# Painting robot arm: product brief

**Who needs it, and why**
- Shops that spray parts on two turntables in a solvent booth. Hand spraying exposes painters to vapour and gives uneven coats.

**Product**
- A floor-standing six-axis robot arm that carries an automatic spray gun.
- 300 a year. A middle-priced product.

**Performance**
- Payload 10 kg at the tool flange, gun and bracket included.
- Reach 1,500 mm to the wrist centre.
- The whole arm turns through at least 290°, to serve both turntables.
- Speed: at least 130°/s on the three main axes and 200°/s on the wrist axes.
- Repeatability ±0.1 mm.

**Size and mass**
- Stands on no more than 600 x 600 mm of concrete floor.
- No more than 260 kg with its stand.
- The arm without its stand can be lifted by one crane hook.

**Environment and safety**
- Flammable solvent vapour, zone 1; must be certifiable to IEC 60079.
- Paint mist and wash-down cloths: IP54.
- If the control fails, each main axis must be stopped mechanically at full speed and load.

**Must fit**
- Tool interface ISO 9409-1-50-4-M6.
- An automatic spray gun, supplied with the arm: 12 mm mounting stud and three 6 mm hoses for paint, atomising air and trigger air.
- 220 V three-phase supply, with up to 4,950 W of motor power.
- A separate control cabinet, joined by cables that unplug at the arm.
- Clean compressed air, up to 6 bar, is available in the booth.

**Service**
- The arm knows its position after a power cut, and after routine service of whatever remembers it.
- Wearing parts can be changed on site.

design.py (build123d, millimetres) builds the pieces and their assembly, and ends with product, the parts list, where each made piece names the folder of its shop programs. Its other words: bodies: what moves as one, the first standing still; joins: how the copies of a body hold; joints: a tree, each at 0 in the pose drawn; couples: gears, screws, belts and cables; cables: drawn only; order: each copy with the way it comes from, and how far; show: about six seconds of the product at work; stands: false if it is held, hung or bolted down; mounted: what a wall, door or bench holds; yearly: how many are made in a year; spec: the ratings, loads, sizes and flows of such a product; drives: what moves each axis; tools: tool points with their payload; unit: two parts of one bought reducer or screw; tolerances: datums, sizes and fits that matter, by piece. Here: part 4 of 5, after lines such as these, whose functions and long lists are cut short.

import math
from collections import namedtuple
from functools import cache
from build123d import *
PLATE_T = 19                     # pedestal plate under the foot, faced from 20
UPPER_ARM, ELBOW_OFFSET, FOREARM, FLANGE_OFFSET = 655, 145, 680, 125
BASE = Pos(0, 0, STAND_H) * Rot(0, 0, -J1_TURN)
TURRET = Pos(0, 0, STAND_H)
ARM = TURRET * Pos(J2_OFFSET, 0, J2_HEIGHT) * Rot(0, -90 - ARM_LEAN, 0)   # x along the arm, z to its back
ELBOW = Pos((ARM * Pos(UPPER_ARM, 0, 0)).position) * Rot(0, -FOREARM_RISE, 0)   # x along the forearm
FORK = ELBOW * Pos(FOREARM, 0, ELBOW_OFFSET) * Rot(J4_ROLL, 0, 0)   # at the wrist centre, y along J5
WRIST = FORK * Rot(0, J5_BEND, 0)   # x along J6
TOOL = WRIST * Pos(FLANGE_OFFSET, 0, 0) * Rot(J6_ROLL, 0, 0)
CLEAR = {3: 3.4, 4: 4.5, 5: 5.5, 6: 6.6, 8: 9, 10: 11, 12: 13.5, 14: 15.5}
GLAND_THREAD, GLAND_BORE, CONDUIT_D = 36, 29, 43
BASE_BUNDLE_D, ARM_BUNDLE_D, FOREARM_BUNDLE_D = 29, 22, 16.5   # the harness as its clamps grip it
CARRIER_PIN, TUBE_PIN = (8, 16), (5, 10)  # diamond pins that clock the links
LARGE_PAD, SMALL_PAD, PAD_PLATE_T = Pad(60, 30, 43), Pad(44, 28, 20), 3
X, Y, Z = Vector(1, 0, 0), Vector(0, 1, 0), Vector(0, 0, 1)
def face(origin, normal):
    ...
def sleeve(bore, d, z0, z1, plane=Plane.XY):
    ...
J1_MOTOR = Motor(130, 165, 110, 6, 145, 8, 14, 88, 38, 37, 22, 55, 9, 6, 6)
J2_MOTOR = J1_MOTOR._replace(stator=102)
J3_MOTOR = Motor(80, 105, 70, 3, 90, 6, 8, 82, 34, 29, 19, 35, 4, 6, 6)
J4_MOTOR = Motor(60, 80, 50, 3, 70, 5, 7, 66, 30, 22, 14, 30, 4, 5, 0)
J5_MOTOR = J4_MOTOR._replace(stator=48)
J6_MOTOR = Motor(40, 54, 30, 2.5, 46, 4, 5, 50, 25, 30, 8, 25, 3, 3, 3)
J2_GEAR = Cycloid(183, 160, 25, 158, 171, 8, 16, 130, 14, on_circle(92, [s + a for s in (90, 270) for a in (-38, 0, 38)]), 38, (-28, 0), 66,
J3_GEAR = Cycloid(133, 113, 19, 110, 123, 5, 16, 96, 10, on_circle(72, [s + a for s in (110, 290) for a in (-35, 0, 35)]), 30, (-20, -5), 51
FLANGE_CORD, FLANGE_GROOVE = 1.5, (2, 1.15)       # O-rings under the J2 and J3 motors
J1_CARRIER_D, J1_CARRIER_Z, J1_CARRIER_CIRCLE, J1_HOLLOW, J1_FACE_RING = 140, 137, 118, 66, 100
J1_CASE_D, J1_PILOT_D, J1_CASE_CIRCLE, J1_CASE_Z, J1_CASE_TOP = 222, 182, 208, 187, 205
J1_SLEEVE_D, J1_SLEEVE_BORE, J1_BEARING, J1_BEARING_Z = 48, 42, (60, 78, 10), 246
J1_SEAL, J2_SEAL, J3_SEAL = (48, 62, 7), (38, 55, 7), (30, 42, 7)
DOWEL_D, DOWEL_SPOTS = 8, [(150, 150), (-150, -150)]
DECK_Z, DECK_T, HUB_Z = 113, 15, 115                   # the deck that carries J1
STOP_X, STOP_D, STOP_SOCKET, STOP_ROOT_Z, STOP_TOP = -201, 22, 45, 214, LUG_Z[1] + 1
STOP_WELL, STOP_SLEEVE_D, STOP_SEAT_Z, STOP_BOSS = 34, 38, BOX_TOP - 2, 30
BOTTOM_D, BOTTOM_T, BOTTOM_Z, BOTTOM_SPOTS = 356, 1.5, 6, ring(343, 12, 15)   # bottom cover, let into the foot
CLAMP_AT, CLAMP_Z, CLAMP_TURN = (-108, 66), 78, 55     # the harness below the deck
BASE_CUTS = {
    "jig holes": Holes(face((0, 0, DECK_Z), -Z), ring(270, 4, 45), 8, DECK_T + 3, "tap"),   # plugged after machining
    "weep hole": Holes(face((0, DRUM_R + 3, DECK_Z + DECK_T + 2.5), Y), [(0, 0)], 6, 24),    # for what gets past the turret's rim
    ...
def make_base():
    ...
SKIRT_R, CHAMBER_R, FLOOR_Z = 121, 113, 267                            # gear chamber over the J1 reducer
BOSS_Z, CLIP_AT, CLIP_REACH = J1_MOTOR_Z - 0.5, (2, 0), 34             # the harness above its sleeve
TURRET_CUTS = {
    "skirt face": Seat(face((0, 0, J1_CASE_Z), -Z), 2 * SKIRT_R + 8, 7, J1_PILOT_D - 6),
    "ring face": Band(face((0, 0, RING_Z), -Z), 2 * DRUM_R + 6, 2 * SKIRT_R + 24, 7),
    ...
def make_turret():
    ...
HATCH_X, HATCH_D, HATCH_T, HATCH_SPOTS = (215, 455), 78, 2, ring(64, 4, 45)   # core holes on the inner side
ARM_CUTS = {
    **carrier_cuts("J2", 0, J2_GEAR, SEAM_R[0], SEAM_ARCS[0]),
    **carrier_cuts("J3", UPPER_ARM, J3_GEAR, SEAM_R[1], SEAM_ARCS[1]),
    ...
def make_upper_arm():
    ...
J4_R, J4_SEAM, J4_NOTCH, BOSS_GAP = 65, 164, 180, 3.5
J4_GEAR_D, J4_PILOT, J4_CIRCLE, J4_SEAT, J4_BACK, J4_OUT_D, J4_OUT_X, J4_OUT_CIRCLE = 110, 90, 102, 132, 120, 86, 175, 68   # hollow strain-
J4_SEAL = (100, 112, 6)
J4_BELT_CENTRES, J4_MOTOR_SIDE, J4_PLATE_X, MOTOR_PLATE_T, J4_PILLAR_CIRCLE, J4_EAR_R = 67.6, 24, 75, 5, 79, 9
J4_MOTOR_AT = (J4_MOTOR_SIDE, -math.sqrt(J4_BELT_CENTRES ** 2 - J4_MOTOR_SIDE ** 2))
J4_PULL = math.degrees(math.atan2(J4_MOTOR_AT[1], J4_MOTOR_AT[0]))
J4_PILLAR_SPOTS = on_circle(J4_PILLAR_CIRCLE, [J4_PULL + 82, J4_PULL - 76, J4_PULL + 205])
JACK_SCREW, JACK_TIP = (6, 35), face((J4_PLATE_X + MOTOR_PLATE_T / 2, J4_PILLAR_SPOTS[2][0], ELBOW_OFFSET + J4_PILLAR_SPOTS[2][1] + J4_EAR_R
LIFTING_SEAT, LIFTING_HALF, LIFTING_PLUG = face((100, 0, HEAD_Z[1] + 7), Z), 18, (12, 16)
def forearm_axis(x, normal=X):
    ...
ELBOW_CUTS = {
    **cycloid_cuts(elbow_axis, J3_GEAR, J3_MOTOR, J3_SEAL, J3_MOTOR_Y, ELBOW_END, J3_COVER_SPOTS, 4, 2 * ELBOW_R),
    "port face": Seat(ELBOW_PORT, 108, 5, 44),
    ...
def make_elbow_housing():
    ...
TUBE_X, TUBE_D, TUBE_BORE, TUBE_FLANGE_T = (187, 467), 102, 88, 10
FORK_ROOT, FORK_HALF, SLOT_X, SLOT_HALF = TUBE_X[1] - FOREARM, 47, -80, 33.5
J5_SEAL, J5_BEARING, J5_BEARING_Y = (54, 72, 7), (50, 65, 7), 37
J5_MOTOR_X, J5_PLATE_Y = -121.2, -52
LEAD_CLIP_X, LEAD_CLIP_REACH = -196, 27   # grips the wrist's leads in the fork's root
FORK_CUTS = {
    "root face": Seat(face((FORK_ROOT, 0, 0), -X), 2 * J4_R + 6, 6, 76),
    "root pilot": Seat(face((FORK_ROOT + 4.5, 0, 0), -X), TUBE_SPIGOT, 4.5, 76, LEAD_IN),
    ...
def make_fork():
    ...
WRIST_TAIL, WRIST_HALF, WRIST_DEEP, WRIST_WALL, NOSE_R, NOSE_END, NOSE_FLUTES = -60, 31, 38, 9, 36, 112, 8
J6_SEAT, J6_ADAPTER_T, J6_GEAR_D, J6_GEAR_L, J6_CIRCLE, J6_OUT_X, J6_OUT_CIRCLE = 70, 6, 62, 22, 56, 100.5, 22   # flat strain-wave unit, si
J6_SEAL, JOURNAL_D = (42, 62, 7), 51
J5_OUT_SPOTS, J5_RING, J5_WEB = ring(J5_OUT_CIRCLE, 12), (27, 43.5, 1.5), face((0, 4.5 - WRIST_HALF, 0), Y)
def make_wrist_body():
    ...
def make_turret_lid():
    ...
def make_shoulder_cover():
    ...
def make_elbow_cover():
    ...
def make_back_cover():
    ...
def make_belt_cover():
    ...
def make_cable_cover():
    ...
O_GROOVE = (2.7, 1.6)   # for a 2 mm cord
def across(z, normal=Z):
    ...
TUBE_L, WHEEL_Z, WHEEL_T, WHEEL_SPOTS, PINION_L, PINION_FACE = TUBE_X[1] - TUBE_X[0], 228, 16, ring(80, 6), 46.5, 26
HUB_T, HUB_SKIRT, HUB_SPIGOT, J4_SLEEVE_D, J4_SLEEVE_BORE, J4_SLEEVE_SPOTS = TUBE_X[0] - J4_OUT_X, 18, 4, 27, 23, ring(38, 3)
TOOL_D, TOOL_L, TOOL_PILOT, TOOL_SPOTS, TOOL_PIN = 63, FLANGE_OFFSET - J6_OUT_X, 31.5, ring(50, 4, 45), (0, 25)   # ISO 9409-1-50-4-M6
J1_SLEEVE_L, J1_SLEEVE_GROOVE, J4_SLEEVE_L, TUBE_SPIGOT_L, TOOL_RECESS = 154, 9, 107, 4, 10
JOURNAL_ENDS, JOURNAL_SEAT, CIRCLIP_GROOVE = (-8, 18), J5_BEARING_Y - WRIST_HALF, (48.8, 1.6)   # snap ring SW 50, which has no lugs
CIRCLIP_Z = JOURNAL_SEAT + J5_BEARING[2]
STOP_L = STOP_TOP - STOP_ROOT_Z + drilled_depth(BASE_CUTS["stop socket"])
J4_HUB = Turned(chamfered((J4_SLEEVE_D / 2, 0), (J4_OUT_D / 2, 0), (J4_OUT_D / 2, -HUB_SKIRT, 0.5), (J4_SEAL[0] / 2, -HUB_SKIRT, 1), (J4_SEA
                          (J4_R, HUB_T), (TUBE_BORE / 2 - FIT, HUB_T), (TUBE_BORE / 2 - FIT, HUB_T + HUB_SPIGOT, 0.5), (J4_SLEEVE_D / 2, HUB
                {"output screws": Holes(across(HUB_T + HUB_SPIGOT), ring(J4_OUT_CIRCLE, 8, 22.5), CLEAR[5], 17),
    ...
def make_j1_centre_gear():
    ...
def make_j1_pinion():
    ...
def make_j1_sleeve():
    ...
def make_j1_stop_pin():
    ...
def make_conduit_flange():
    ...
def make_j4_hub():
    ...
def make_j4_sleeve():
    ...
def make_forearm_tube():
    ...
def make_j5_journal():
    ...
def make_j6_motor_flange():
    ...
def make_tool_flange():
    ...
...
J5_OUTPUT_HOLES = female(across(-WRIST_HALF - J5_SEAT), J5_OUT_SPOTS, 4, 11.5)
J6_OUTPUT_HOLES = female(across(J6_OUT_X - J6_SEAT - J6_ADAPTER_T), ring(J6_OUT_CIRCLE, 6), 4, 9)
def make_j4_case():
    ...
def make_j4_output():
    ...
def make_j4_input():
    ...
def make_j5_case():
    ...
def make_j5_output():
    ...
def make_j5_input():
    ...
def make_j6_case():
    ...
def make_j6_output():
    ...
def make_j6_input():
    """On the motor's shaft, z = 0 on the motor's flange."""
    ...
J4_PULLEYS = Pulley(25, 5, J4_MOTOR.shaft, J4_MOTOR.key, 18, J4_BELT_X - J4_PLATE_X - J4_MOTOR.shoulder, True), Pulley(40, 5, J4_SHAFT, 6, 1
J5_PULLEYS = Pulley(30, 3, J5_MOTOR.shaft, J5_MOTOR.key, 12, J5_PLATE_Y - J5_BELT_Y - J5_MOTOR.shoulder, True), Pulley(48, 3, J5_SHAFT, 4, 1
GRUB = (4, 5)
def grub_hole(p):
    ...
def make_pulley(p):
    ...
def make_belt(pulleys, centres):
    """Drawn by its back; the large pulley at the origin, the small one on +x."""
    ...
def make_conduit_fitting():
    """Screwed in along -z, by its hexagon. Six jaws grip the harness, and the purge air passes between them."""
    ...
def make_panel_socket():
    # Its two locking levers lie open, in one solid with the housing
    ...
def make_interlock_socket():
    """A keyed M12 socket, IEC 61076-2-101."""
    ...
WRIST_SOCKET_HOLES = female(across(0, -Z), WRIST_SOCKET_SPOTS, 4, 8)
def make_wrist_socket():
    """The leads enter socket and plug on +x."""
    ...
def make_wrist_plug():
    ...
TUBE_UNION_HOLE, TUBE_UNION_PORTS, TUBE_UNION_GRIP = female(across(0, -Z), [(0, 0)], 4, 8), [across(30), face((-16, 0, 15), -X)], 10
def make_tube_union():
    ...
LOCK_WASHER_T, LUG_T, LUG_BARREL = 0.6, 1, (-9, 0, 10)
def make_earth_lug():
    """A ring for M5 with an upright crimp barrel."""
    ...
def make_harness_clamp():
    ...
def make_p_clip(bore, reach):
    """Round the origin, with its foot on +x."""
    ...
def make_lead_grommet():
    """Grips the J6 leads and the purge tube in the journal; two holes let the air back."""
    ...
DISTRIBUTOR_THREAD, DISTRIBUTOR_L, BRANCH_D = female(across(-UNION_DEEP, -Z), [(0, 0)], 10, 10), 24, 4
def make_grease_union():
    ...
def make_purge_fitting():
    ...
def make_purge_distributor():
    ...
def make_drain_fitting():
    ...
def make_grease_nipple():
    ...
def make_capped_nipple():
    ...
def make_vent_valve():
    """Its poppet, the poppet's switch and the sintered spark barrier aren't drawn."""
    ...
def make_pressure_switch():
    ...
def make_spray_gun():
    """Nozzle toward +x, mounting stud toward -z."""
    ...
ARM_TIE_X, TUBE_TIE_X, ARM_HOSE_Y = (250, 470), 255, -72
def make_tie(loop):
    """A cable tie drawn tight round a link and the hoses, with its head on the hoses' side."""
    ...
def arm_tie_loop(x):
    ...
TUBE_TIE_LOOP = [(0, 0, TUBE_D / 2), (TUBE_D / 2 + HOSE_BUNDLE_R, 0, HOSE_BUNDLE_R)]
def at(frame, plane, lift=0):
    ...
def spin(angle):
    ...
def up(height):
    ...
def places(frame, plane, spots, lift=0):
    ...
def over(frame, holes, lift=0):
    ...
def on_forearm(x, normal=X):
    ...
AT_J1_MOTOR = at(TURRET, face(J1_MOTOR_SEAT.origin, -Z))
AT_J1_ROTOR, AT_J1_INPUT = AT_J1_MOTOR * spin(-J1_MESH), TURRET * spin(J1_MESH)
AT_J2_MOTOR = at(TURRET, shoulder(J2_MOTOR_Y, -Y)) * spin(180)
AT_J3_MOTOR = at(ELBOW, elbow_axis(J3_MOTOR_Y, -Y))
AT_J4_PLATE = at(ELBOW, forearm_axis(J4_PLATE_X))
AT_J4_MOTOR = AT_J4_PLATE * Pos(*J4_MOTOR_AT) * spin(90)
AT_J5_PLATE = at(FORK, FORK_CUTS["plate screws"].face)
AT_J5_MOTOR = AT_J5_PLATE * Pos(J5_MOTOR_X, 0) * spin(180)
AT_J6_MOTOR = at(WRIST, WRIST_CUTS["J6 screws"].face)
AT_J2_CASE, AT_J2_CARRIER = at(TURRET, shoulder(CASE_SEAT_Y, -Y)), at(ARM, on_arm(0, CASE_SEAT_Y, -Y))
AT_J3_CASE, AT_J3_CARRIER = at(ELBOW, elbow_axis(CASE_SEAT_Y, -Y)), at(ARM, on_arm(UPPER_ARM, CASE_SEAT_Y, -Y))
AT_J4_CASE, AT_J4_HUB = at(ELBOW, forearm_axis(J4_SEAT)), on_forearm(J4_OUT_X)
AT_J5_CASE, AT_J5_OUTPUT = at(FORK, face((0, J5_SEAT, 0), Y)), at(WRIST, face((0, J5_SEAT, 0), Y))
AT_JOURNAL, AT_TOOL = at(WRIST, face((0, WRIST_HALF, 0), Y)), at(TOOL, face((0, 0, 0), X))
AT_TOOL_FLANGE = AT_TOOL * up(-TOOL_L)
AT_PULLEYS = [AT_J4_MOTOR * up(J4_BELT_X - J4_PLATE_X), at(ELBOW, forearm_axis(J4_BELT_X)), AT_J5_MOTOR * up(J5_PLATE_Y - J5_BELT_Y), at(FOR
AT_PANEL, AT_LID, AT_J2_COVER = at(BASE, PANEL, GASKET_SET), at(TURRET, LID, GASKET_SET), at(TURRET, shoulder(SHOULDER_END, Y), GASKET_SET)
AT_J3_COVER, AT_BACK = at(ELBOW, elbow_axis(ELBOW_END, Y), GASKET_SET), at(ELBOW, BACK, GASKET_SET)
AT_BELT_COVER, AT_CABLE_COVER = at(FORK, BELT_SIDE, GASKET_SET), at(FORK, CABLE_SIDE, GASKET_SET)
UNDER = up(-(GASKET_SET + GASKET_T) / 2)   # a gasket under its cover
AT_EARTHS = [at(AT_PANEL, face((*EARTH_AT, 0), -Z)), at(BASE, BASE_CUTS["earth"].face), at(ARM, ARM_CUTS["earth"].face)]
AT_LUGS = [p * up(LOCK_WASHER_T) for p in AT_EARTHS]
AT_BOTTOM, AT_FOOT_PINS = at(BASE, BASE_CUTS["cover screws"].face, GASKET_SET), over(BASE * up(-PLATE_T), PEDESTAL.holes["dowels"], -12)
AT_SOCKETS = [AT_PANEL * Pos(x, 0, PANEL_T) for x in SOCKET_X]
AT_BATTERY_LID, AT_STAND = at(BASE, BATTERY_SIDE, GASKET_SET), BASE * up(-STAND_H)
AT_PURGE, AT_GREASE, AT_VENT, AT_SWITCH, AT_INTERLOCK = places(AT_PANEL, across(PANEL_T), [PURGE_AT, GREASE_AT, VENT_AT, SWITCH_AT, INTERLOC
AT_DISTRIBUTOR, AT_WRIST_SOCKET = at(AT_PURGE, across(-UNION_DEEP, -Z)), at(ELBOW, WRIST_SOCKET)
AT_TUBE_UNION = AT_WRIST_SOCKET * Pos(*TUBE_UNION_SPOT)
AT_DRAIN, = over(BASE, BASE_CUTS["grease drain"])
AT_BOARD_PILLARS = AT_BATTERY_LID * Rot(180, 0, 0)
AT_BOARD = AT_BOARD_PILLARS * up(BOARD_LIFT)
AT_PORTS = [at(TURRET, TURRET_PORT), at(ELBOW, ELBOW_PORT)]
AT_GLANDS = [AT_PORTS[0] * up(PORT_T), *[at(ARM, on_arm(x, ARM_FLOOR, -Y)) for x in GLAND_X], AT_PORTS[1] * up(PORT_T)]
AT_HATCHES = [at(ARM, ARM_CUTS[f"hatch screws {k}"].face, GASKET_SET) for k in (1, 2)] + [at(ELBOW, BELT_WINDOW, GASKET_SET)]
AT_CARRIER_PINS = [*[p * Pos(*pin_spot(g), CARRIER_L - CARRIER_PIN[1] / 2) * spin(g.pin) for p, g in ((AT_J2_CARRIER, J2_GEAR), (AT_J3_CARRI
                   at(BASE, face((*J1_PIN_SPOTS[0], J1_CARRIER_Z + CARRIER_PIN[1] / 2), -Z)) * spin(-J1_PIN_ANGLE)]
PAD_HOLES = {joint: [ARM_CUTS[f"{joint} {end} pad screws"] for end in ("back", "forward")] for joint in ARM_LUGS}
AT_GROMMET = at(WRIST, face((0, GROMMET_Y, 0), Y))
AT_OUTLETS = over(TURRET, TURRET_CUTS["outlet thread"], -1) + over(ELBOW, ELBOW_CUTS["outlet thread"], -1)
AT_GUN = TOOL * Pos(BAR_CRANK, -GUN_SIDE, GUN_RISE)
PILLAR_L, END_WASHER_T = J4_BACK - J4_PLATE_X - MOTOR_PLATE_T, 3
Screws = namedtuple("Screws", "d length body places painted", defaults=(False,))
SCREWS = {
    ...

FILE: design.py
    "Clamp screw": Screws(5, 25, "tool", over(TOOL, BAR_HOLES["clamp clearance"])),
}


def screws(name):
    s = SCREWS[name]
    return [place * make_cap_screw(s.d, s.length) for place in s.places]


def on_turret_floor(name):
    return places(TURRET, across(FLOOR_Z), [(x, -y) for x, y in TURRET_CUTS[name].spots])


def seal_place(frame, cuts, seal):
    """Its open side rests on the seat's floor, toward the reducer's grease; the motor's pilot stands behind it."""
    return at(frame, cuts["seal seat"].face, seal[2]) * Rot(180, 0, 0)


def flange_ring(frame, cuts):
    groove = cuts["motor seal groove"]
    return at(frame, groove.face, FLANGE_CORD / 2 - groove.depth) * make_o_ring(groove.inner, FLANGE_CORD)


def pilot_ring(pilot):
    """The bore of an O-ring as it sits in the groove of a pilot."""
    return round(pilot - 2 * O_GROOVE[1], 1)


def free_ring(pilot):
    """As it is bought: 2% of stretch keeps it in its groove on the way in."""
    return round(pilot_ring(pilot) / 1.022)


RING_LIFT = O_GROOVE[1] - 1   # an O-ring's middle below the face that holds its groove

if __name__ == "__main__":
    conduit_flange, conduit_fitting, panel_socket, arm_hatch, gusset = make_conduit_flange(), make_conduit_fitting(), make_panel_socket(), make_arm_hatch(), make_stand_gusset()
    board_pillar, motor_pillar, large_pad, small_pad = make_pillar(3, BOARD_LIFT, 5), make_pillar(5, PILLAR_L, 8), make_stop_pad(LARGE_PAD), make_stop_pad(SMALL_PAD)
    carrier_pin, tube_pin, j2_washer, j3_washer = make_diamond_pin(*CARRIER_PIN), make_diamond_pin(*TUBE_PIN), make_washer(J2_GEAR.out_screw), make_washer(J3_GEAR.out_screw)
    assembly = Compound(children=[
        AT_STAND * make_floor_plate(),  # Floor plate-1
        AT_STAND * up(FLOOR_T) * make_stand_column(),  # Stand column-1
        *[AT_STAND * up(FLOOR_T) * spin(360 * k / GUSSETS) * Rot(90, 0, 0) * up(-GUSSET_T / 2) * gusset for k in range(GUSSETS)],  # Stand gusset
        BASE * up(-PLATE_T) * make_pedestal_plate(),  # Pedestal plate-1
        AT_FOOT_PINS[0] * make_dowel(DOWEL_D, 24),  # Foot dowel-1
        AT_FOOT_PINS[1] * spin(-45) * make_diamond_pin(DOWEL_D, 24),  # Foot diamond pin-1
        BASE * make_base(),  # Base-1
        *screws("Foot screw"),  # Foot screw
        at(BASE, BASE_CUTS["clamp stud"].face) * spin(-CLAMP_TURN) * make_harness_clamp(),  # Harness clamp-1
        AT_DRAIN * make_drain_fitting(),  # Grease drain fitting-1
        AT_BOTTOM * UNDER * make_bottom_gasket(),  # Bottom gasket-1
        AT_BOTTOM * make_bottom_cover(),  # Bottom cover-1
        *[p * make_button_screw(4, 10) for p in places(AT_BOTTOM, across(BOTTOM_T), BOTTOM_SPOTS)],  # Bottom cover screw
        BASE * Pos(STOP_X, 0, STOP_TOP - STOP_L) * make_j1_stop_pin(),  # J1 stop pin-1
        BASE * Pos(STOP_X, 0, STOP_SEAT_Z) * sleeve(STOP_D - 0.3, STOP_SLEEVE_D, 0, STOP_TOP - STOP_SEAT_Z),  # J1 stop buffer-1
        AT_PANEL * UNDER * make_panel_gasket(),  # Panel gasket-1
        AT_PANEL * make_connector_plate(),  # Connector plate-1
        *screws("Panel screw"),  # Panel screw
        AT_SOCKETS[0] * panel_socket,  # Power socket-1
        AT_SOCKETS[1] * panel_socket,  # Encoder socket-1
        *screws("Socket screw"),  # Socket screw
        AT_INTERLOCK * make_interlock_socket(),  # Interlock socket-1
        AT_PURGE * make_purge_fitting(),  # Purge air fitting-1
        AT_DISTRIBUTOR * make_purge_distributor(),  # Purge distributor-1
        AT_VENT * make_vent_valve(),  # Purge outlet valve-1
        AT_SWITCH * make_pressure_switch(),  # Purge pressure switch-1
        AT_GREASE * make_grease_union(),  # Grease outlet union-1
        AT_BATTERY_LID * UNDER * make_battery_gasket(),  # Battery gasket-1
        AT_BATTERY_LID * make_battery_lid(),  # Battery lid-1
        *screws("Battery lid screw"),  # Battery lid screw
        *[p * sleeve(5.3, 10, 0, LOCK_WASHER_T) for p in AT_EARTHS],  # Earth lock washer
        *[p * make_earth_lug() for p in AT_LUGS],  # Earth lug
        *screws("Earth screw"),  # Earth screw
        *screws("Base earth screw"),  # Base earth screw
        *screws("Arm earth screw"),  # Arm earth screw
        *[AT_BOARD_PILLARS * Pos(*spot) * board_pillar for spot in BOARD_SPOTS],  # Board pillar
        AT_BOARD * make_battery_board(),  # Battery board-1
        *screws("Board screw"),  # Board screw

        BASE * make_j1_carrier(),  # J1 reducer carrier-1
        TURRET * make_j1_case(),  # J1 reducer case-1
        AT_J1_INPUT * make_j1_input(),  # J1 reducer input-1
        BASE * up(J1_CARRIER_Z + RING_LIFT) * make_o_ring(J1_FACE_RING),  # J1 carrier O-ring-1
        TURRET * up(J1_CASE_Z + 7) * make_o_ring(pilot_ring(J1_PILOT_D)),  # J1 case O-ring-1
        *screws("J1 carrier screw"),  # J1 carrier screw
        *screws("J1 case screw"),  # J1 case screw
        BASE * up(HUB_Z) * make_j1_sleeve(),  # J1 cable sleeve-1
        BASE * up(HUB_Z + J1_SLEEVE_GROOVE) * make_o_ring(pilot_ring(J1_SLEEVE_D)),  # J1 sleeve O-ring-1
        *screws("J1 sleeve screw"),  # J1 sleeve screw
        AT_J1_INPUT * up(WHEEL_Z) * make_j1_centre_gear(),  # J1 centre gear-1
        *screws("Centre gear screw, thread lock"),  # Centre gear screw, thread lock
        AT_J1_INPUT * up(J1_BEARING_Z) * make_bearing_ring(*J1_BEARING, outer=False),  # J1 bearing inner ring-1
        TURRET * up(J1_BEARING_Z) * make_bearing_ring(*J1_BEARING, outer=True),  # J1 bearing outer ring-1
        at(TURRET, TURRET_CUTS["J1 seal seat"].face) * make_lip_seal(*J1_SEAL),  # J1 lip seal-1
        TURRET * make_turret(),  # Turret-1
        on_turret_floor("J1 grease inlet")[0] * make_grease_nipple(),  # J1 grease nipple-1
        *[p * make_set_screw(8, 10) for p in on_turret_floor("jig hole") + over(BASE, BASE_CUTS["jig holes"])],  # Jig hole plug

        TURRET * Pos(*CLIP_AT, BOSS_Z) * spin(90) * make_p_clip(BASE_BUNDLE_D, CLIP_REACH),  # Harness clip-1
        *screws("Harness clip screw"),  # Harness clip screw
        AT_J1_MOTOR * up(1) * make_o_ring(J1_MOTOR.pilot),  # J1 motor O-ring-1
        AT_J1_MOTOR * make_motor_stator(J1_MOTOR),  # J1 motor stator-1
        AT_J1_ROTOR * make_motor_rotor(J1_MOTOR),  # J1 motor rotor-1
        AT_J1_MOTOR * make_motor_brake(J1_MOTOR),  # J1 motor brake-1
        AT_J1_MOTOR * make_motor_encoder(J1_MOTOR),  # J1 motor encoder-1
        *screws("J1 motor screw"),  # J1 motor screw
        AT_J1_ROTOR * up(J1_MOTOR.shoulder) * make_j1_pinion(),  # J1 pinion-1
        AT_J1_ROTOR * up(J1_MOTOR.shoulder + PINION_L) * sleeve(CLEAR[6], 28, 0, END_WASHER_T),  # Pinion washer-1
        *screws("Pinion screw, thread lock"),  # Pinion screw, thread lock
        AT_LID * UNDER * make_lid_gasket(),  # Lid gasket-1
        AT_LID * make_turret_lid(),  # Turret lid-1
        *screws("Lid screw"),  # Lid screw
        *screws("Pad screw"),  # Pad screw
        *[p * conduit_flange for p in AT_PORTS],  # Conduit flange
        *screws("Turret port screw, thread lock"),  # Turret port screw, thread lock
        *screws("Elbow port screw, thread lock"),  # Elbow port screw, thread lock
        *[p * conduit_fitting for p in AT_GLANDS],  # Conduit fitting

        AT_J2_CASE * make_cycloid_case(J2_GEAR),  # J2 reducer case-1
        AT_J2_CARRIER * make_cycloid_carrier(J2_GEAR),  # J2 reducer carrier-1
        AT_J2_MOTOR * make_input_gear(J2_GEAR, J2_MOTOR),  # J2 reducer input gear-1
        AT_J2_CASE * up(-7) * make_o_ring(pilot_ring(J2_GEAR.pilot)),  # J2 case O-ring-1
        AT_J2_CARRIER * up(CARRIER_L - RING_LIFT) * make_o_ring(J2_GEAR.o_ring),  # J2 carrier O-ring-1
        seal_place(TURRET, TURRET_CUTS, J2_SEAL) * make_lip_seal(*J2_SEAL),  # J2 lip seal-1
        flange_ring(TURRET, TURRET_CUTS),  # J2 motor O-ring-1
        *screws("J2 case screw"),  # J2 case screw
        AT_J2_MOTOR * make_motor_stator(J2_MOTOR),  # J2 motor stator-1
        AT_J2_MOTOR * make_motor_rotor(J2_MOTOR),  # J2 motor rotor-1
        AT_J2_MOTOR * make_motor_brake(J2_MOTOR),  # J2 motor brake-1
        AT_J2_MOTOR * make_motor_encoder(J2_MOTOR),  # J2 motor encoder-1
        *screws("J2 motor screw"),  # J2 motor screw
        *screws("J2 draw bolt, thread lock"),  # J2 draw bolt, thread lock
        AT_J2_COVER * UNDER * make_shoulder_gasket(),  # Shoulder gasket-1
        AT_J2_COVER * make_shoulder_cover(),  # Shoulder cover-1
        *screws("Shoulder cover screw"),  # Shoulder cover screw
        ARM * make_upper_arm(),  # Upper arm-1
        *[p * carrier_pin for p in AT_CARRIER_PINS],  # Carrier diamond pin
        *[p * j2_washer for p in over(ARM, ARM_CUTS["J2 screws"])],  # J2 output washer
        *[p * j3_washer for p in over(ARM, ARM_CUTS["J3 screws"])],  # J3 output washer
        *screws("J2 output screw"),  # J2 output screw
        *screws("J3 output screw"),  # J3 output screw
        *[p * make_set_screw(6, 8) for p in [AT_OUTLETS[0], *over(ARM, ARM_CUTS["J3 grease port"]), AT_OUTLETS[1]]],  # Grease plug
        over(ARM, ARM_CUTS["J2 grease port"])[0] * make_capped_nipple(),  # J2 grease nipple-1
        at(ARM, ARM_CUTS["saddle screws"].face) * make_conduit_saddle(),  # Conduit saddle-1
        *screws("Saddle screw"),  # Saddle screw
        *[p * UNDER * make_hatch_gasket() for p in AT_HATCHES],  # Hatch gasket
        *[p * arm_hatch for p in AT_HATCHES],  # Arm hatch
        *[p * make_button_screw(4, 8) for hatch in AT_HATCHES for p in places(hatch, across(HATCH_T), HATCH_SPOTS)],  # Hatch screw
        *[at(ARM, holes.face) * large_pad for holes in PAD_HOLES["J2"]],  # J2 stop buffer
        *screws("J2 buffer screw"),  # J2 buffer screw
        *[at(ARM, holes.face) * small_pad for holes in PAD_HOLES["J3"]],  # J3 stop buffer
        *screws("J3 buffer screw"),  # J3 buffer screw

        AT_J3_CASE * make_cycloid_case(J3_GEAR),  # J3 reducer case-1
        AT_J3_CARRIER * make_cycloid_carrier(J3_GEAR),  # J3 reducer carrier-1
        AT_J3_MOTOR * make_input_gear(J3_GEAR, J3_MOTOR),  # J3 reducer input gear-1
        AT_J3_CASE * up(-7) * make_o_ring(pilot_ring(J3_GEAR.pilot)),  # J3 case O-ring-1
        AT_J3_CARRIER * up(CARRIER_L - RING_LIFT) * make_o_ring(J3_GEAR.o_ring),  # J3 carrier O-ring-1
        seal_place(ELBOW, ELBOW_CUTS, J3_SEAL) * make_lip_seal(*J3_SEAL),  # J3 lip seal-1
        flange_ring(ELBOW, ELBOW_CUTS),  # J3 motor O-ring-1
        *screws("J3 case screw"),  # J3 case screw
        ELBOW * make_elbow_housing(),  # Elbow housing-1
        AT_J3_MOTOR * make_motor_stator(J3_MOTOR),  # J3 motor stator-1
        AT_J3_MOTOR * make_motor_rotor(J3_MOTOR),  # J3 motor rotor-1
        AT_J3_MOTOR * make_motor_brake(J3_MOTOR),  # J3 motor brake-1
        AT_J3_MOTOR * make_motor_encoder(J3_MOTOR),  # J3 motor encoder-1
        *screws("J3 motor screw"),  # J3 motor screw
        *screws("J3 draw bolt, thread lock"),  # J3 draw bolt, thread lock
        AT_J3_COVER * UNDER * make_elbow_gasket(),  # Elbow gasket-1
        AT_J3_COVER * make_elbow_cover(),  # Elbow cover-1
        *screws("Elbow cover screw"),  # Elbow cover screw
        AT_BACK * UNDER * make_back_gasket(),  # Back gasket-1
        AT_BACK * make_back_cover(),  # Back cover-1
        *screws("Back cover screw"),  # Back cover screw
        at(ELBOW, LIFTING_SEAT) * make_set_screw(*LIFTING_PLUG),  # Lifting thread plug-1
        AT_WRIST_SOCKET * make_wrist_socket(),  # Wrist socket-1
        AT_WRIST_SOCKET * make_wrist_plug(),  # Wrist plug-1
        AT_TUBE_UNION * make_tube_union(),  # Purge tube union-1
        *screws("Wrist socket screw"),  # Wrist socket screw

        AT_J4_CASE * make_j4_case(),  # J4 circular spline-1
        on_forearm(J4_SEAT) * make_j4_output(),  # J4 flexspline-1
        AT_J4_CASE * make_j4_input(),  # J4 wave generator-1
        *screws("J4 case screw"),  # J4 case screw
        *[p * Rot(180, 0, 0) * motor_pillar for p in places(AT_J4_PLATE, across(J4_BACK - J4_PLATE_X), J4_PILLAR_SPOTS)],  # Motor pillar
        AT_J4_PLATE * make_j4_motor_plate(),  # J4 motor plate-1
        *screws("J4 plate screw"),  # J4 plate screw
        at(ELBOW, JACK_TIP, JACK_SCREW[1]) * make_set_screw(*JACK_SCREW),  # J4 jack screw, thread lock-1
        AT_J4_MOTOR * make_motor_stator(J4_MOTOR),  # J4 motor stator-1
        AT_J4_MOTOR * make_motor_rotor(J4_MOTOR),  # J4 motor rotor-1
        AT_J4_MOTOR * make_motor_brake(J4_MOTOR),  # J4 motor brake-1
        AT_J4_MOTOR * make_motor_encoder(J4_MOTOR),  # J4 motor encoder-1
        *screws("J4 motor screw"),  # J4 motor screw
        AT_PULLEYS[0] * make_pulley(J4_PULLEYS[0]),  # J4 motor pulley-1
        AT_PULLEYS[1] * make_pulley(J4_PULLEYS[1]),  # J4 input pulley-1
        AT_PULLEYS[1] * spin(J4_PULL) * make_belt(J4_PULLEYS, J4_BELT_CENTRES),  # J4 belt-1
        *[at(p, face((0, pulley.bore / 2 - 0.01 + GRUB[1], pulley.width / 2), Y)) * make_set_screw(*GRUB) for p, pulley in zip(AT_PULLEYS, J4_PULLEYS + J5_PULLEYS)],  # Pulley set screw, thread lock
        at(ELBOW, forearm_axis(J4_SEAM - 0.5, -X)) * make_lip_seal(*J4_SEAL),  # J4 lip seal-1
        AT_J4_HUB * make_j4_hub(),  # J4 hub-1
        *screws("J4 output screw"),  # J4 output screw
        on_forearm(TUBE_X[0] + HUB_SPIGOT) * make_j4_sleeve(),  # J4 cable sleeve-1
        *screws("J4 sleeve screw"),  # J4 sleeve screw
        on_forearm(TUBE_X[0]) * make_forearm_tube(),  # Forearm tube-1
        *[p * tube_pin for frame, hole in ((AT_J4_HUB, J4_HUB.holes["pin"]), (FORK, FORK_CUTS["root pin"])) for p in over(frame, hole, -hole.depth)],  # Tube diamond pin
        *screws("Tube screw"),  # Tube screw
        *screws("Fork screw"),  # Fork screw

        FORK * make_fork(),  # Fork-1
        AT_J5_CASE * make_j5_case(),  # J5 circular spline-1
        AT_J5_OUTPUT * make_j5_output(),  # J5 flexspline-1
        AT_J5_CASE * make_j5_input(),  # J5 wave generator-1
        *screws("J5 case screw"),  # J5 case screw
        at(FORK, face((0, -SLOT_HALF - 1.3, 0), -Y)) * make_lip_seal(*J5_SEAL),  # J5 lip seal-1
        AT_J5_PLATE * make_j5_motor_plate(),  # J5 motor plate-1
        *screws("J5 plate screw"),  # J5 plate screw
        AT_J5_MOTOR * make_motor_stator(J5_MOTOR),  # J5 motor stator-1
        AT_J5_MOTOR * make_motor_rotor(J5_MOTOR),  # J5 motor rotor-1
        AT_J5_MOTOR * make_motor_brake(J5_MOTOR),  # J5 motor brake-1
        AT_J5_MOTOR * make_motor_encoder(J5_MOTOR),  # J5 motor encoder-1
        *screws("J5 motor screw"),  # J5 motor screw
        AT_PULLEYS[2] * make_pulley(J5_PULLEYS[0]),  # J5 motor pulley-1
        AT_PULLEYS[3] * make_pulley(J5_PULLEYS[1]),  # J5 input pulley-1
        AT_PULLEYS[3] * spin(180) * make_belt(J5_PULLEYS, -J5_MOTOR_X),  # J5 belt-1
        AT_BELT_COVER * UNDER * make_belt_gasket(),  # Belt gasket-1
        AT_BELT_COVER * make_belt_cover(),  # Belt cover-1
        *screws("Belt cover screw"),  # Belt cover screw
        at(FORK, FORK_CUTS["clip screw"].face) * spin(180) * make_p_clip(FOREARM_BUNDLE_D, LEAD_CLIP_REACH),  # Lead clip-1
        *screws("Lead clip screw"),  # Lead clip screw
        AT_CABLE_COVER * UNDER * make_cable_gasket(),  # Cable gasket-1
        AT_CABLE_COVER * make_cable_cover(),  # Cable cover-1
        *screws("Cable cover screw"),  # Cable cover screw

        WRIST * make_wrist_body(),  # Wrist body-1
        at(WRIST, J5_WEB) * make_j5_pressure_ring(),  # J5 pressure ring-1
        *screws("J5 output screw"),  # J5 output screw
        AT_JOURNAL * make_j5_journal(),  # J5 journal-1
        AT_JOURNAL * up(JOURNAL_SEAT) * make_bearing_ring(*J5_BEARING, outer=False),  # J5 bearing inner ring-1
        AT_JOURNAL * up(JOURNAL_SEAT) * make_bearing_ring(*J5_BEARING, outer=True),  # J5 bearing outer ring-1
        AT_JOURNAL * up(CIRCLIP_Z) * unit(sleeve(CIRCLIP_GROOVE[0], 53.4, 0, 1.5), brick(0, 30, -2, 2, 0, 2)),  # J5 circlip-1
        AT_GROMMET * make_lead_grommet(),  # Lead grommet-1
        AT_J6_MOTOR * make_j6_motor_flange(),  # J6 motor flange-1
        AT_J6_MOTOR * make_motor_stator(J6_MOTOR),  # J6 motor stator-1
        AT_J6_MOTOR * make_motor_rotor(J6_MOTOR),  # J6 motor rotor-1
        AT_J6_MOTOR * make_motor_brake(J6_MOTOR),  # J6 motor brake-1
        AT_J6_MOTOR * make_motor_encoder(J6_MOTOR),  # J6 motor encoder-1
        *screws("J6 motor screw"),  # J6 motor screw
        AT_J6_MOTOR * up(J6_ADAPTER_T) * make_j6_case(),  # J6 circular spline-1
        AT_TOOL * up(J6_SEAT + J6_ADAPTER_T - FLANGE_OFFSET) * make_j6_output(),  # J6 flexspline-1
        AT_J6_MOTOR * make_j6_input(),  # J6 wave generator-1
        *screws("J6 draw bolt, thread lock"),  # J6 draw bolt, thread lock
        *screws("J6 case screw"),  # J6 case screw
        at(WRIST, face((NOSE_END - 0.5, 0, 0), -X)) * make_lip_seal(*J6_SEAL),  # J6 lip seal-1
        AT_TOOL_FLANGE * make_tool_flange(),  # Tool flange-1
        *screws("J6 output screw"),  # J6 output screw

        AT_TOOL * Pos(*TOOL_PIN, -6) * spin(90) * make_diamond_pin(6, 12),  # Tool diamond pin-1
        AT_TOOL * make_gun_adapter(),  # Gun adapter-1
        *screws("Tool screw"),  # Tool screw
        TOOL * make_gun_bracket(),  # Gun bracket-1
        *screws("Bracket screw"),  # Bracket screw
        *screws("Clamp screw"),  # Clamp screw
        AT_GUN * make_spray_gun(),  # Spray gun-1
        ARM * Plane((ARM_TIE_X[0], 0, 0), x_dir=Z, z_dir=X).location * make_tie(arm_tie_loop(ARM_TIE_X[0])),  # Lower hose tie-1
        ARM * Plane((ARM_TIE_X[1], 0, 0), x_dir=Z, z_dir=X).location * make_tie(arm_tie_loop(ARM_TIE_X[1])),  # Upper hose tie-1
        at(ELBOW, forearm_axis(TUBE_TIE_X)) * spin(90) * make_tie(TUBE_TIE_LOOP),  # Tube hose tie-1
    ])


# ---------------------------------------------------------------- product
GREEN, BLACK = "#94d45e paint", "black plastic"


def made(material, finish, *names):
    return {name: {"folder": name.lower().replace(" ", "_"), "material": material, "finish": finish} for name in names}


def bought(what, material, finish, grams=None, **more):
    return {"bought": what, "material": material, "finish": finish, **({"grams": grams} if grams else {}), **more}


def servo(joint, m, watts, torque, brake, grams):
    what = f"AC servo motor 220 V {watts} W, {torque} N m, 3000 rpm, {m.square} frame, with shaft seal, thermal protector, 24 V brake {brake} N m and 17-bit multi-turn absolute encoder with Ex ib backup input"
    shares = (("stator", 0.56, "steel", "black paint"), ("rotor", 0.22, "steel", "steel"), ("brake", 0.18, "steel", "dark grey paint"), ("encoder", 0.04, "PBT-GF30", "#b02020 plastic"))
    return {f"{joint} motor {part}": bought(what, material, finish, round(grams * share), **({"threads": shaft_thread(m)[1]} if part == "rotor" and m.end_thread else {}))
            for part, share, material, finish in shares}


def reducer(joint, what, *parts):
    return {f"{joint} {part}": bought(what, "alloy steel 42CrMo4", "steel", grams, **({"threads": holes[1]} if holes else {})) for part, grams, holes in parts}


def pulley(p):
    return bought(f"toothed pulley HTD {p.pitch}M, {p.teeth} teeth, bore {p.bore} with keyway", "aluminium 6061-T6", "aluminium", threads=grub_hole(p)[1])


def copies(*names):
    return [copy for name in names for copy in ([f"{name}-{k + 1}" for k in range(COUNT.get(name, 1))] if not name.rpartition("-")[2].isdigit() else [name])]


def motor_of(joint):
    return [f"{joint} motor {part}" for part in ("stator", "brake", "encoder")]


COUNT = {**{name: len(s.places) for name, s in SCREWS.items()}, "Bottom cover screw": len(BOTTOM_SPOTS), "Board pillar": 4, "J2 output washer": 6, "J3 output washer": 6, "Jig hole plug": 5,
         "Earth lock washer": 3, "Earth lug": 3, "Hatch screw": 12, "J2 stop buffer": 2, "J3 stop buffer": 2, "Tube diamond pin": 2, "Motor pillar": 3, "Stand gusset": GUSSETS}
HATCHES = [[f"Hatch gasket-{k + 1}", f"Arm hatch-{k + 1}", *copies("Hatch screw")[4 * k:4 * k + 4]] for k in range(len(AT_HATCHES))]
PIECES = {
    **made("cast iron", GREEN, "Base"),
    **made("ductile iron", GREEN, "Turret"),
    **made("aluminium A356", GREEN, "Upper arm", "Elbow housing", "Fork", "Wrist body"),   # heat treated to T6 before machining
    **made("aluminium A356", GREEN, "Turret lid", "Shoulder cover", "Elbow cover", "Back cover", "Belt cover", "Cable cover"),
    **made("aluminium 6061-T6", GREEN, "Forearm tube", "J4 hub", "Conduit flange"),
    **made("aluminium 5052-H32", GREEN, "Arm hatch"),
    **made("aluminium 6061-T6", "aluminium", "J6 motor flange", "Gun adapter", "Gun bracket"),
    **made("mild steel S235", "black paint", "Pedestal plate", "Floor plate", "Stand column", "Stand gusset"),
    **made("structural steel S355", "blackened steel", "J1 stop pin"),
    **made("spring steel", "blackened steel", "J5 pressure ring"),
    **made("mild steel S235", GREEN, "Connector plate", "Battery lid", "Bottom cover"),
    **made("mild steel S235", "zinc steel", "J4 motor plate", "J5 motor plate"),
    **made("steel C45", "blackened steel", "J1 cable sleeve", "J5 journal", "Tool flange"),
    **made("case-hardening steel 16MnCr5", "steel", "J1 pinion", "J1 centre gear"),
    **made("acetal (POM)", "white plastic", "J4 cable sleeve"),
    **made("stainless steel 304", "stainless steel", "Conduit saddle"),
    # The gaskets are black rubber whose edges are painted over with the covers
    **made("rubber NBR", "#5f9a3c rubber", "Panel gasket", "Battery gasket", "Bottom gasket", "Lid gasket", "Shoulder gasket", "Hatch gasket", "Elbow gasket", "Back gasket", "Belt gasket", "Cable gasket"),
    **made("FR4", "green", "Battery board"),
    **servo("J1", J1_MOTOR, 1500, 4.8, 14, 7200), **servo("J2", J2_MOTOR, 2000, 6.4, 14, 8400), **servo("J3", J3_MOTOR, 750, 2.4, 3.8, 3000),
    **servo("J4", J4_MOTOR, 400, 1.27, 1.5, 1500), **servo("J5", J5_MOTOR, 200, 0.64, 1.5, 1150), **servo("J6", J6_MOTOR, 100, 0.32, 0.35, 620),
    **reducer("J1", "hollow cycloidal reducer RV-50C, 32.54:1, 490 N m, with centre gear hub, angular-contact main bearings and shaft seal",
              ("reducer case", 6000, None), ("reducer carrier", 7500, J1_CARRIER_HOLES), ("reducer input", 1100, J1_INPUT_HOLES)),
    **reducer("J2", "cycloidal reducer RV-60, 121:1, 600 N m, with input gear, angular-contact main bearings and shaft seal",
              ("reducer case", 3300, None), ("reducer carrier", 5300, carrier_holes(J2_GEAR)), ("reducer input gear", 350, None)),
    **reducer("J3", "cycloidal reducer RV-25, 121:1, 245 N m, with input gear, angular-contact main bearings and shaft seal",
              ("reducer case", 1500, None), ("reducer carrier", 2150, carrier_holes(J3_GEAR)), ("reducer input gear", 160, None)),
    **reducer("J4", "hollow strain wave reducer SHG, size 25, 50:1, with crossed roller bearing", ("circular spline", 650, J4_PILLAR_HOLES), ("flexspline", 520, J4_OUTPUT_HOLES), ("wave generator", 330, None)),
    **reducer("J5", "strain wave reducer SHG, size 20, 50:1, with crossed roller bearing", ("circular spline", 420, None), ("flexspline", 230, J5_OUTPUT_HOLES), ("wave generator", 140, None)),
    **reducer("J6", "strain wave reducer, size 17, 80:1, with crossed roller bearing", ("circular spline", 240, None), ("flexspline", 140, J6_OUTPUT_HOLES), ("wave generator", 80, None)),
    "J4 motor pulley": pulley(J4_PULLEYS[0]), "J4 input pulley": pulley(J4_PULLEYS[1]), "J5 motor pulley": pulley(J5_PULLEYS[0]), "J5 input pulley": pulley(J5_PULLEYS[1]),
    "J4 belt": bought("toothed belt HTD 300-5M, 15 wide", "rubber CR", "black rubber"),
    "J5 belt": bought("toothed belt HTD 360-3M, 9 wide", "rubber CR", "black rubber"),
    **{f"{joint} bearing {side} ring": bought("sealed ball bearing {}-2RS C3, {} x {} x {}".format(code, *size), "bearing steel 100Cr6", "steel")
       for joint, code, size in (("J1", 6812, J1_BEARING), ("J5", 6810, J5_BEARING)) for side in ("inner", "outer")},
    **{f"J{k} lip seal": bought("shaft lip seal {} x {} x {}, FKM".format(*size), "rubber FKM", "#5a3a2a rubber") for k, size in enumerate((J1_SEAL, J2_SEAL, J3_SEAL, J4_SEAL, J5_SEAL, J6_SEAL), 1)},
    **{f"{name} O-ring": bought(f"ORING {bore}x2", "rubber NBR", "black rubber") for name, bore in (
        ("J1 carrier", J1_FACE_RING), ("J1 motor", J1_MOTOR.pilot), ("J1 case", free_ring(J1_PILOT_D)), ("J1 sleeve", free_ring(J1_SLEEVE_D)), ("J2 case", free_ring(J2_GEAR.pilot)), ("J2 carrier", J2_GEAR.o_ring),
        ("J3 case", free_ring(J3_GEAR.pilot)), ("J3 carrier", J3_GEAR.o_ring))},
    **{name: {"bought": f"ISO4762 M{s.d}x{s.length}", "finish": GREEN if s.painted else "blackened steel"} for name, s in SCREWS.items()},
    **{f"{joint} motor O-ring": bought(f"ORING {cuts['motor seal groove'].inner}x{FLANGE_CORD}", "rubber NBR", "black rubber") for joint, cuts in (("J2", TURRET_CUTS), ("J3", ELBOW_CUTS))},
    "J2 output washer": {"bought": "ISO7089 M14", "finish": GREEN},
    "J3 output washer": {"bought": "ISO7089 M10", "finish": GREEN},
    "Hatch screw": {"bought": "ISO7380 M4x8", "finish": GREEN},
    "Bottom cover screw": {"bought": "ISO7380 M4x10", "finish": "blackened steel"},
    "Grease plug": {"bought": "ISO4026 M6x8", "finish": "blackened steel"},
    "J1 grease nipple": bought("grease nipple DIN 71412 A, M8", "free-cutting steel 11SMnPb30", "zinc steel", threads=male(8, 0, -8)),
    "J2 grease nipple": bought("grease nipple DIN 71412 A, M6, with black cap", "free-cutting steel 11SMnPb30", BLACK, 6, threads=male(6, 0, -8)),
    "Grease drain fitting": bought("push-in fitting M8 for 8 mm tube, with hexagon socket", "brass C360", "nickel", threads=male(8, 0, -8)),

    "Grease outlet union": bought("bulkhead push-in union M16 x 1.5 for 8 mm tube, with blanking plug", "brass C360", "nickel", threads=male(UNION_THREAD, 0, -8)),
    "Jig hole plug": {"bought": "ISO4026 M8x10", "finish": "blackened steel"},
    "Lifting thread plug": {"bought": "ISO4026 M{}x{}".format(*LIFTING_PLUG), "finish": GREEN},
    "J4 jack screw, thread lock": {"bought": "ISO4026 M{}x{}".format(*JACK_SCREW), "finish": GREEN},
    "Pulley set screw, thread lock": {"bought": "ISO4026 M{}x{}".format(*GRUB), "finish": "blackened steel"},
    "Foot dowel": {"bought": f"ISO2338 {DOWEL_D}x24"},
    "Foot diamond pin": bought(f"diamond locating pin {DOWEL_D} x 24, hardened and ground", "bearing steel 100Cr6", "steel"),
    "Tool diamond pin": bought("diamond locating pin 6 x 12, hardened and ground", "bearing steel 100Cr6", "steel"),
    **{f"{name} diamond pin": bought("diamond locating pin {} x {}, hardened and ground".format(*size), "bearing steel 100Cr6", "steel") for name, size in (("Carrier", CARRIER_PIN), ("Tube", TUBE_PIN))},
    "Earth lug": bought("angled ring cable lug M5 for 2.5 mm2, tinned", "copper", "nickel"),
    "Earth lock washer": bought("serrated lock washer DIN 6798 A 5.3", "spring steel", "zinc steel"),
    "Harness clamp": bought("rubber-lined hinged cable clamp 26 to 29 on an M5 stand-off", "mild steel S235", "zinc steel", 45, threads=male(5, 0, -10)),
    "Harness clip": bought("rubber-lined P-clip 29", "mild steel S235", "zinc steel", 20),
    "Lead clip": bought("rubber-lined P-clip 16", "mild steel S235", "zinc steel", 12),
    "Lead grommet": bought("slit multi-hole cable grommet 44 x 10", "rubber NBR", "black rubber"),
    "Pinion washer": bought("shaft end washer 6.6 x 28 x 3", "steel C45", "blackened steel"),
    "J5 circlip": bought("snap ring SW 50 x 1.5 for shafts, without lugs", "spring steel", "blackened steel", flexible=True),
    "Board pillar": bought("hexagon spacer M3 x 10, male and female", "brass C360", "brass", threads=male(3, 0, -5) + pillar_thread(3, BOARD_LIFT)[1]),
    "Motor pillar": bought("hexagon spacer M5 x 40, male and female", "free-cutting steel 11SMnPb30", "zinc steel", threads=male(5, 0, -8) + pillar_thread(5, PILLAR_L)[1]),
    **{f"{joint} stop buffer": bought("polyurethane buffer pad {} x {} x {}, 90 Shore A, on a steel plate".format(*pad), "TPU", BLACK, grams)
       for joint, pad, grams in (("J2", LARGE_PAD, 120), ("J3", SMALL_PAD, 50))},
    "J1 stop buffer": bought(f"polyurethane tube spring {STOP_SLEEVE_D} x {STOP_TOP - STOP_SEAT_Z}, 90 Shore A, for a pin of {STOP_D}", "TPU", BLACK),
    "Power socket": bought("rectangular connector size 16B with two levers, keyed, 40 pins and earth, 16 A 500 V", "aluminium A380", "grey paint", 330),
    "Encoder socket": bought("rectangular connector size 16B with two levers, keyed, 72 pins and shield, 10 A 250 V", "aluminium A380", "grey paint", 310),
    "Interlock socket": bought("blue panel connector M12, 4 pins, for intrinsically safe circuits, thread M16 x 1.5", "brass C360", "#3f7fd0 plastic", 22, threads=male(UNION_THREAD, 0, -8)),
    **{f"Wrist {part}": bought("latching modular connector, keyed, 28 pins and earth, 5 A 250 V", "PA6-GF30", "grey plastic", 45, **more)
       for part, more in (("socket", {"threads": WRIST_SOCKET_HOLES[1]}), ("plug", {}))},
    "Purge air fitting": bought("bulkhead push-in fitting M16 x 1.5 for 6 mm tube, with female thread", "brass C360", "nickel", threads=male(UNION_THREAD, 0, -8) + DISTRIBUTOR_THREAD[1]),
    "Purge tube union": bought("push-in elbow union for 6 mm air tube, with M4 mounting thread", "brass C360", "nickel", threads=TUBE_UNION_HOLE[1]),
    "Purge distributor": bought("push-in distributor M10, for one 6 mm and two 4 mm tubes", "brass C360", "nickel", threads=male(10, 0, -9)),
    "Purge outlet valve": bought("Ex p outlet and relief valve M24 x 1.5, opens at 3 mbar, with spark barrier and flow switch for 50 l/min", "aluminium 6061-T6", "aluminium", 110, threads=male(VENT_THREAD, 0, -10)),
    "Purge pressure switch": bought("intrinsically safe pressure switch M16 x 1.5, opens under 0.8 mbar", "stainless steel 304", "stainless steel", 80, threads=male(UNION_THREAD, 0, -8)),
    "Conduit fitting": bought("straight fitting M36 x 1.5 for corrugated conduit 43, with swivel socket and strain relief jaws", "PA6", BLACK, 30, threads=male(GLAND_THREAD, 0, -12)),
    "Spray gun": bought("automatic air spray gun, 1.3 mm nozzle, with mounting stud and three push-in fittings", "stainless steel 304", "stainless steel", 520),
    **{f"{name} hose tie": bought("cable tie 4.8 x 550", "PA6", "white plastic", flexible=True) for name in ("Lower", "Upper", "Tube")},
}

BODIES = {
    "base": ["Pedestal plate", "Base"],
    "turret": ["Turret", "J1 reducer case", "J1 case O-ring", "J1 bearing outer ring", "J1 lip seal", "J1 grease nipple", "Jig hole plug-1", "Harness clip",
               "J1 motor O-ring", *motor_of("J1"), "Lid gasket", "Turret lid", "Conduit flange-1", "Conduit fitting-1",
               "J2 reducer case", "J2 case O-ring", "J2 lip seal", "J2 motor O-ring", *motor_of("J2"), "Shoulder gasket", "Shoulder cover", "Grease plug-1"],
    "J1 input": ["J1 reducer input", "J1 centre gear", "J1 bearing inner ring"],
    "J1 rotor": ["J1 motor rotor", "J1 pinion", "Pinion washer"],
    "J2 rotor": ["J2 motor rotor", "J2 reducer input gear"],
    "upper arm": ["Upper arm", "J2 reducer carrier", "J2 carrier O-ring", "J3 reducer carrier", "J3 carrier O-ring", "J2 grease nipple", "Grease plug-2", "Conduit fitting-2", "Conduit fitting-3", "Conduit saddle",
                  "Earth lock washer-3", "Earth lug-3", *HATCHES[0], *HATCHES[1], "J2 stop buffer", "J3 stop buffer", "Lower hose tie", "Upper hose tie",
                  "Carrier diamond pin-1", "Carrier diamond pin-2", "J2 output washer", "J3 output washer"],
    "elbow": ["Elbow housing", "J3 reducer case", "J3 case O-ring", "J3 lip seal", "J3 motor O-ring", *motor_of("J3"), "Elbow gasket", "Elbow cover", "Back gasket", "Back cover", "Grease plug-3", "Conduit flange-2",
              "Conduit fitting-4", "J4 circular spline", "Motor pillar", "J4 motor plate", *motor_of("J4"), "J4 belt", "J4 jack screw, thread lock", "J4 lip seal", *HATCHES[2],
              "Wrist socket", "Wrist plug", "Purge tube union", "Lifting thread plug"],
    "J3 rotor": ["J3 motor rotor", "J3 reducer input gear"],
    "J4 input": ["J4 wave generator", "J4 input pulley", "Pulley set screw, thread lock-2"],
    "J4 rotor": ["J4 motor rotor", "J4 motor pulley", "Pulley set screw, thread lock-1"],
    "forearm": ["Forearm tube", "J4 flexspline", "J4 hub", "J4 cable sleeve", "Fork", "J5 circular spline", "J5 lip seal", "J5 motor plate", *motor_of("J5"), "J5 belt", "Belt gasket", "Belt cover",
                "Lead clip", "Cable gasket", "Cable cover", "J5 bearing outer ring", "Tube hose tie", "Tube diamond pin"],
    "J5 input": ["J5 wave generator", "J5 input pulley", "Pulley set screw, thread lock-4"],
    "J5 rotor": ["J5 motor rotor", "J5 motor pulley", "Pulley set screw, thread lock-3"],
    "wrist": ["Wrist body", "J5 flexspline", "J5 pressure ring", "J5 journal", "J5 bearing inner ring", "J5 circlip", "Lead grommet", "J6 motor flange", *motor_of("J6"), "J6 circular spline", "J6 lip seal"],
    "J6 rotor": ["J6 motor rotor", "J6 wave generator"],
    "tool": ["Tool flange", "J6 flexspline", "Tool diamond pin", "Gun adapter", "Gun bracket", "Spray gun"],
}


def point(frame, p=(0, 0, 0)):
    return (frame * Pos(*p)).position


def way(frame, v):
    return (point(frame, v) - point(frame)).normalized()


def hinge(name, on, moves, frame, axis=Z, limits=None, posed=0):
    """limits count from the robot's own zero; posed is where the axis stands as drawn."""
    return {"name": name, "type": "hinge", "on": on, "moves": moves, "at": point(frame), "axis": way(frame, axis), **({"range": [end - posed for end in limits]} if limits else {})}


def put(direction, travel, *names):
    return {"put": [name for name in names if name[0] == "@"] or copies(*names), "from": direction, "travel": travel}


def first(*names):
    return {"put": copies(*names)}


def fit(*names):
    """Screws, each along its own axis."""
    return [put(way(SCREWS[name].places[0], Z), SCREWS[name].length + 3, name) for name in names]


def fit_singly(name):
    """A ring of screws round a link, one after the other."""
    return [put(way(place, Z), SCREWS[name].length + 3, copy) for place, copy in zip(SCREWS[name].places, copies(name))]


def group(name, *steps):
    return {"group": name, "steps": list(steps)}


def whole_motor(joint):
    return [*motor_of(joint), f"{joint} motor rotor"]


def close(frame, gasket, cover, screw, travel=40):
    return [put(way(frame, Z), travel, gasket), put(way(frame, Z), travel, cover), *fit(screw)]


def pulley_steps(k, name):
    return [put(way(AT_PULLEYS[k], Z if k != 1 else -Z), 30, name), put(way(AT_PULLEYS[k], Y), 25, f"Pulley set screw, thread lock-{k + 1}")]


def earth_steps(k, travel, screw):
    return [*(put(way(AT_EARTHS[k], Z), travel, f"{name}-{k + 1}") for name in ("Earth lock washer", "Earth lug")), *fit(screw)]


def cycloid_steps(j, plug, outlet):
    # The input gear is really bolted to its motor first, and goes in and comes out with it; here it stays with its reducer
    return [put(Y, 200, f"{j} lip seal"), put(Y, 200, f"{j} motor O-ring"), put(way(outlet, Z), 15, plug), put(-Y, 70, f"@{j} reducer"), *fit(f"{j} case screw"),
            put(Y, 200, *whole_motor(j)), *fit(f"{j} motor screw", f"{j} draw bolt, thread lock")]


def pad_steps(joint):
    steps = []
    for k, holes in enumerate(PAD_HOLES[joint]):
        out = way(ARM, holes.face.z_dir)
        steps += [put(out, 10, f"{joint} stop buffer-{k + 1}"), put(out, 55, *copies(f"{joint} buffer screw")[2 * k:2 * k + 2])]
    return steps


def hatch_steps(k):
    gasket, hatch, *hatch_screws = HATCHES[k]
    return [put(Y, 15, gasket), put(Y, 15, hatch), put(Y, 15, *hatch_screws)]


J4_SLACK = way(AT_J4_PLATE, (*J4_MOTOR_AT, 0)) * -13   # so near the axis, the flanged pulley enters the belt
ALONG, ELBOW_UP, J5_WAY, J6_WAY, BACKWARD, ASIDE = way(ELBOW, X), way(ELBOW, Z), way(FORK, Y), way(WRIST, X), way(BASE, -X), way(BASE, Y)
# The J5 belt is slipped over its pulleys and tightened by the slots of its motor plate
# The flanges of tube, fork and conduit ports are closed with liquid flange sealant, which is no piece here
ORDER = [
    group("base", first("Base"), put(Z, 70, "J1 stop pin"), put(Z, 65, "J1 stop buffer"), put(-Z, 130, *copies("Jig hole plug")[1:])),
    group("J1 reducer", first("J1 reducer case", "J1 reducer carrier", "J1 reducer input"), put(Z, 80, "J1 case O-ring"), put(-Z, 10, "J1 carrier O-ring"), put(-Z, 15, "Carrier diamond pin-3"),
          put(Z, 40, "J1 centre gear"), *fit("Centre gear screw, thread lock"), put(Z, 20, "J1 bearing inner ring", "J1 bearing outer ring")),
    group("J1 sleeve", first("J1 cable sleeve"), put(Z, 160, "J1 sleeve O-ring")),
    group("J1 motor", first(*whole_motor("J1")), put(-Z, 60, "J1 motor O-ring"), put(-Z, 55, "J1 pinion"), put(-Z, 10, "Pinion washer"), *fit("Pinion screw, thread lock")),
    *[group(f"{j} reducer", first(f"{j} reducer case", f"{j} reducer carrier", f"{j} reducer input gear"), put(Y, 50, f"{j} case O-ring"), put(-Y, 10, f"{j} carrier O-ring"),
            put(-Y, 15, f"Carrier diamond pin-{k}")) for k, j in enumerate(("J2", "J3"), 1)],
    group("pedestal", first("Turret"), put(-Z, 90, "J1 lip seal"), put(Z, 260, "J1 grease nipple", "Jig hole plug-1"), put(-Z, 90, "@J1 reducer"), *fit("J1 case screw"), put(-Z, 130, "@base"), *fit("J1 carrier screw"),
          put(-Z, 280, "@J1 sleeve"), *fit("J1 sleeve screw"), put(-Z, 130, "Harness clamp", "Grease drain fitting"), *earth_steps(1, 130, "Base earth screw"),
          put(-Z, 10, "Bottom gasket"), put(-Z, 10, "Bottom cover"), put(-Z, 20, "Bottom cover screw")),
    group("connector plate", first("Connector plate"), *[put(BACKWARD, 25, name) for name in ("Purge outlet valve", "Purge pressure switch", "Purge air fitting", "Grease outlet union", "Interlock socket")],
          put(-BACKWARD, 15, "Purge distributor"), put(BACKWARD, 25, "Power socket", "Encoder socket"), *fit("Socket screw"), *earth_steps(0, 15, "Earth screw")),
    group("battery lid", first("Battery lid"), put(-ASIDE, 15, "Board pillar"), put(-ASIDE, 15, "Battery board"), *fit("Board screw")),
    group("J4 reducer", first("J4 circular spline", "J4 flexspline", "J4 wave generator"), *pulley_steps(1, "J4 input pulley"), put(-ALONG, 15, "Motor pillar")),
    group("J4 motor", first("J4 motor plate"), put(-ALONG, 35, *whole_motor("J4")), *fit("J4 motor screw"), *pulley_steps(0, "J4 motor pulley")),
    group("elbow", first("Elbow housing"), *cycloid_steps("J3", "Grease plug-3", AT_OUTLETS[1]), put(ALONG, 100, "@J4 reducer"), *fit("J4 case screw"),
          {"put": copies("J4 belt"), "path": [ALONG * -40, ELBOW_UP * 12, ALONG * -130]}, {"put": ["@J4 motor"], "path": [J4_SLACK, ALONG * -19, ELBOW_UP * 19 - J4_SLACK, ALONG * -160]},
          put(ELBOW_UP, 40, "J4 jack screw, thread lock", "Lifting thread plug"), *fit("J4 plate screw"), *hatch_steps(2),
          *[{"put": copies(*names), "path": [Y * -12, ALONG * -110]} for names in (("Purge tube union",), ("Wrist socket", "Wrist plug"))], *fit("Wrist socket screw"),
          put(ALONG, 20, "J4 lip seal"), put(ALONG, 30, "J4 hub"), *fit("J4 output screw"), put(ALONG, 130, "J4 cable sleeve"), *fit("J4 sleeve screw")),
    group("J5 motor", first("J5 motor plate"), put(J5_WAY, 35, *whole_motor("J5")), *fit("J5 motor screw"), *pulley_steps(2, "J5 motor pulley")),
    group("J6 drive", first("J6 motor flange"), put(-J6_WAY, 30, *whole_motor("J6")), *fit("J6 motor screw"), put(J6_WAY, 30, "J6 circular spline", "J6 flexspline", "J6 wave generator"),
          *fit("J6 draw bolt, thread lock")),
    group("J5 journal", first("J5 journal"), put(J5_WAY, 20, "J5 bearing inner ring", "J5 bearing outer ring"), put(J5_WAY, 12, "J5 circlip")),
    group("tool flange", first("Tool flange"), put(J6_WAY, 15, "Tool diamond pin")),   # on the bench press, so that J6's bearing takes none of the force
    # The journal is pressed in while an anvil backs the wrist body through the empty seat of the J5 reducer; its bearing floats in the cheek.
    group("wrist", first("Fork"), put(way(FORK, X), 150, "Wrist body"), put(J5_WAY, 35, "@J5 journal"), put(-J5_WAY, 45, "J5 lip seal"),
          put(-J5_WAY, 45, "J5 circular spline", "J5 flexspline", "J5 wave generator"),
          *fit("J5 case screw"), put(J5_WAY, 100, "J5 pressure ring"), put(J5_WAY, 100, "J5 output screw"),
          put(J6_WAY, 160, "@J6 drive"), *fit("J6 case screw"), put(J6_WAY, 15, "J6 lip seal"), put(J6_WAY, 25, "@tool flange"), *fit("J6 output screw"),
          put(J5_WAY, 30, "Lead grommet"), put(-ALONG, 25, "Lead clip"), *fit("Lead clip screw"), put(-ALONG, 10, "Tube diamond pin-2"),
          put(-J5_WAY, 125, "@J5 motor"), *pulley_steps(3, "J5 input pulley"), {"put": copies("J5 belt"), "in_place": "wound"}, *fit("J5 plate screw")),
    group("gun bracket", first("Gun bracket"), put(-J6_WAY, 15, "Gun adapter"), *fit("Bracket screw")),
    group("upper arm", first("Upper arm"), *pad_steps("J2"), *pad_steps("J3"), put(-Y, 45, "Conduit fitting-2", "Conduit fitting-3"), *earth_steps(2, 75, "Arm earth screw"),
          *hatch_steps(0), *hatch_steps(1)),
    first("Floor plate"), put(Z, 20, "Stand column"), put(Z, 240, "Stand gusset"), put(Z, 20, "Pedestal plate"), put(Z, 20, "Foot dowel", "Foot diamond pin"), put(Z, 30, "@pedestal"), *fit_singly("Foot screw"),
    {"put": copies("Harness clip"), "path": [Z * 60, X * -60, Z * 180]}, *fit("Harness clip screw"), put(Z, 260, "@J1 motor"), *fit("J1 motor screw"), *cycloid_steps("J2", "Grease plug-1", AT_OUTLETS[0]),
    put(-Y, 80, "@upper arm"), put(-Y, 35, "J2 output washer"), *fit("J2 output screw"), put(Y, 90, "@elbow"), put(-Y, 35, "J3 output washer"), *fit("J3 output screw"),
    put(-Y, 40, "J2 grease nipple", "Grease plug-2"), put(ALONG, 10, "Tube diamond pin-1"),
    put(ALONG, 15, "Forearm tube"), *fit_singly("Tube screw"), put(ALONG, 15, "@wrist"), *fit_singly("Fork screw"),
    put(-Y, 15, "Conduit flange-1", "Conduit flange-2"), *fit("Turret port screw, thread lock", "Elbow port screw, thread lock", "Pad screw"), put(-Y, 20, "Conduit fitting-1", "Conduit fitting-4"), put(-Y, 70, "Conduit saddle"), *fit("Saddle screw"),
    put(BACKWARD, 20, "Panel gasket"), put(BACKWARD, 40, "@connector plate"), *fit("Panel screw"),
    put(ASIDE, 20, "Battery gasket"), put(ASIDE, 50, "@battery lid"), *fit("Battery lid screw"),
    *close(AT_LID, "Lid gasket", "Turret lid", "Lid screw", 25), *close(AT_J2_COVER, "Shoulder gasket", "Shoulder cover", "Shoulder cover screw", 70),
    *close(AT_J3_COVER, "Elbow gasket", "Elbow cover", "Elbow cover screw"), *close(AT_BACK, "Back gasket", "Back cover", "Back cover screw", 15),
    *close(AT_BELT_COVER, "Belt gasket", "Belt cover", "Belt cover screw"),
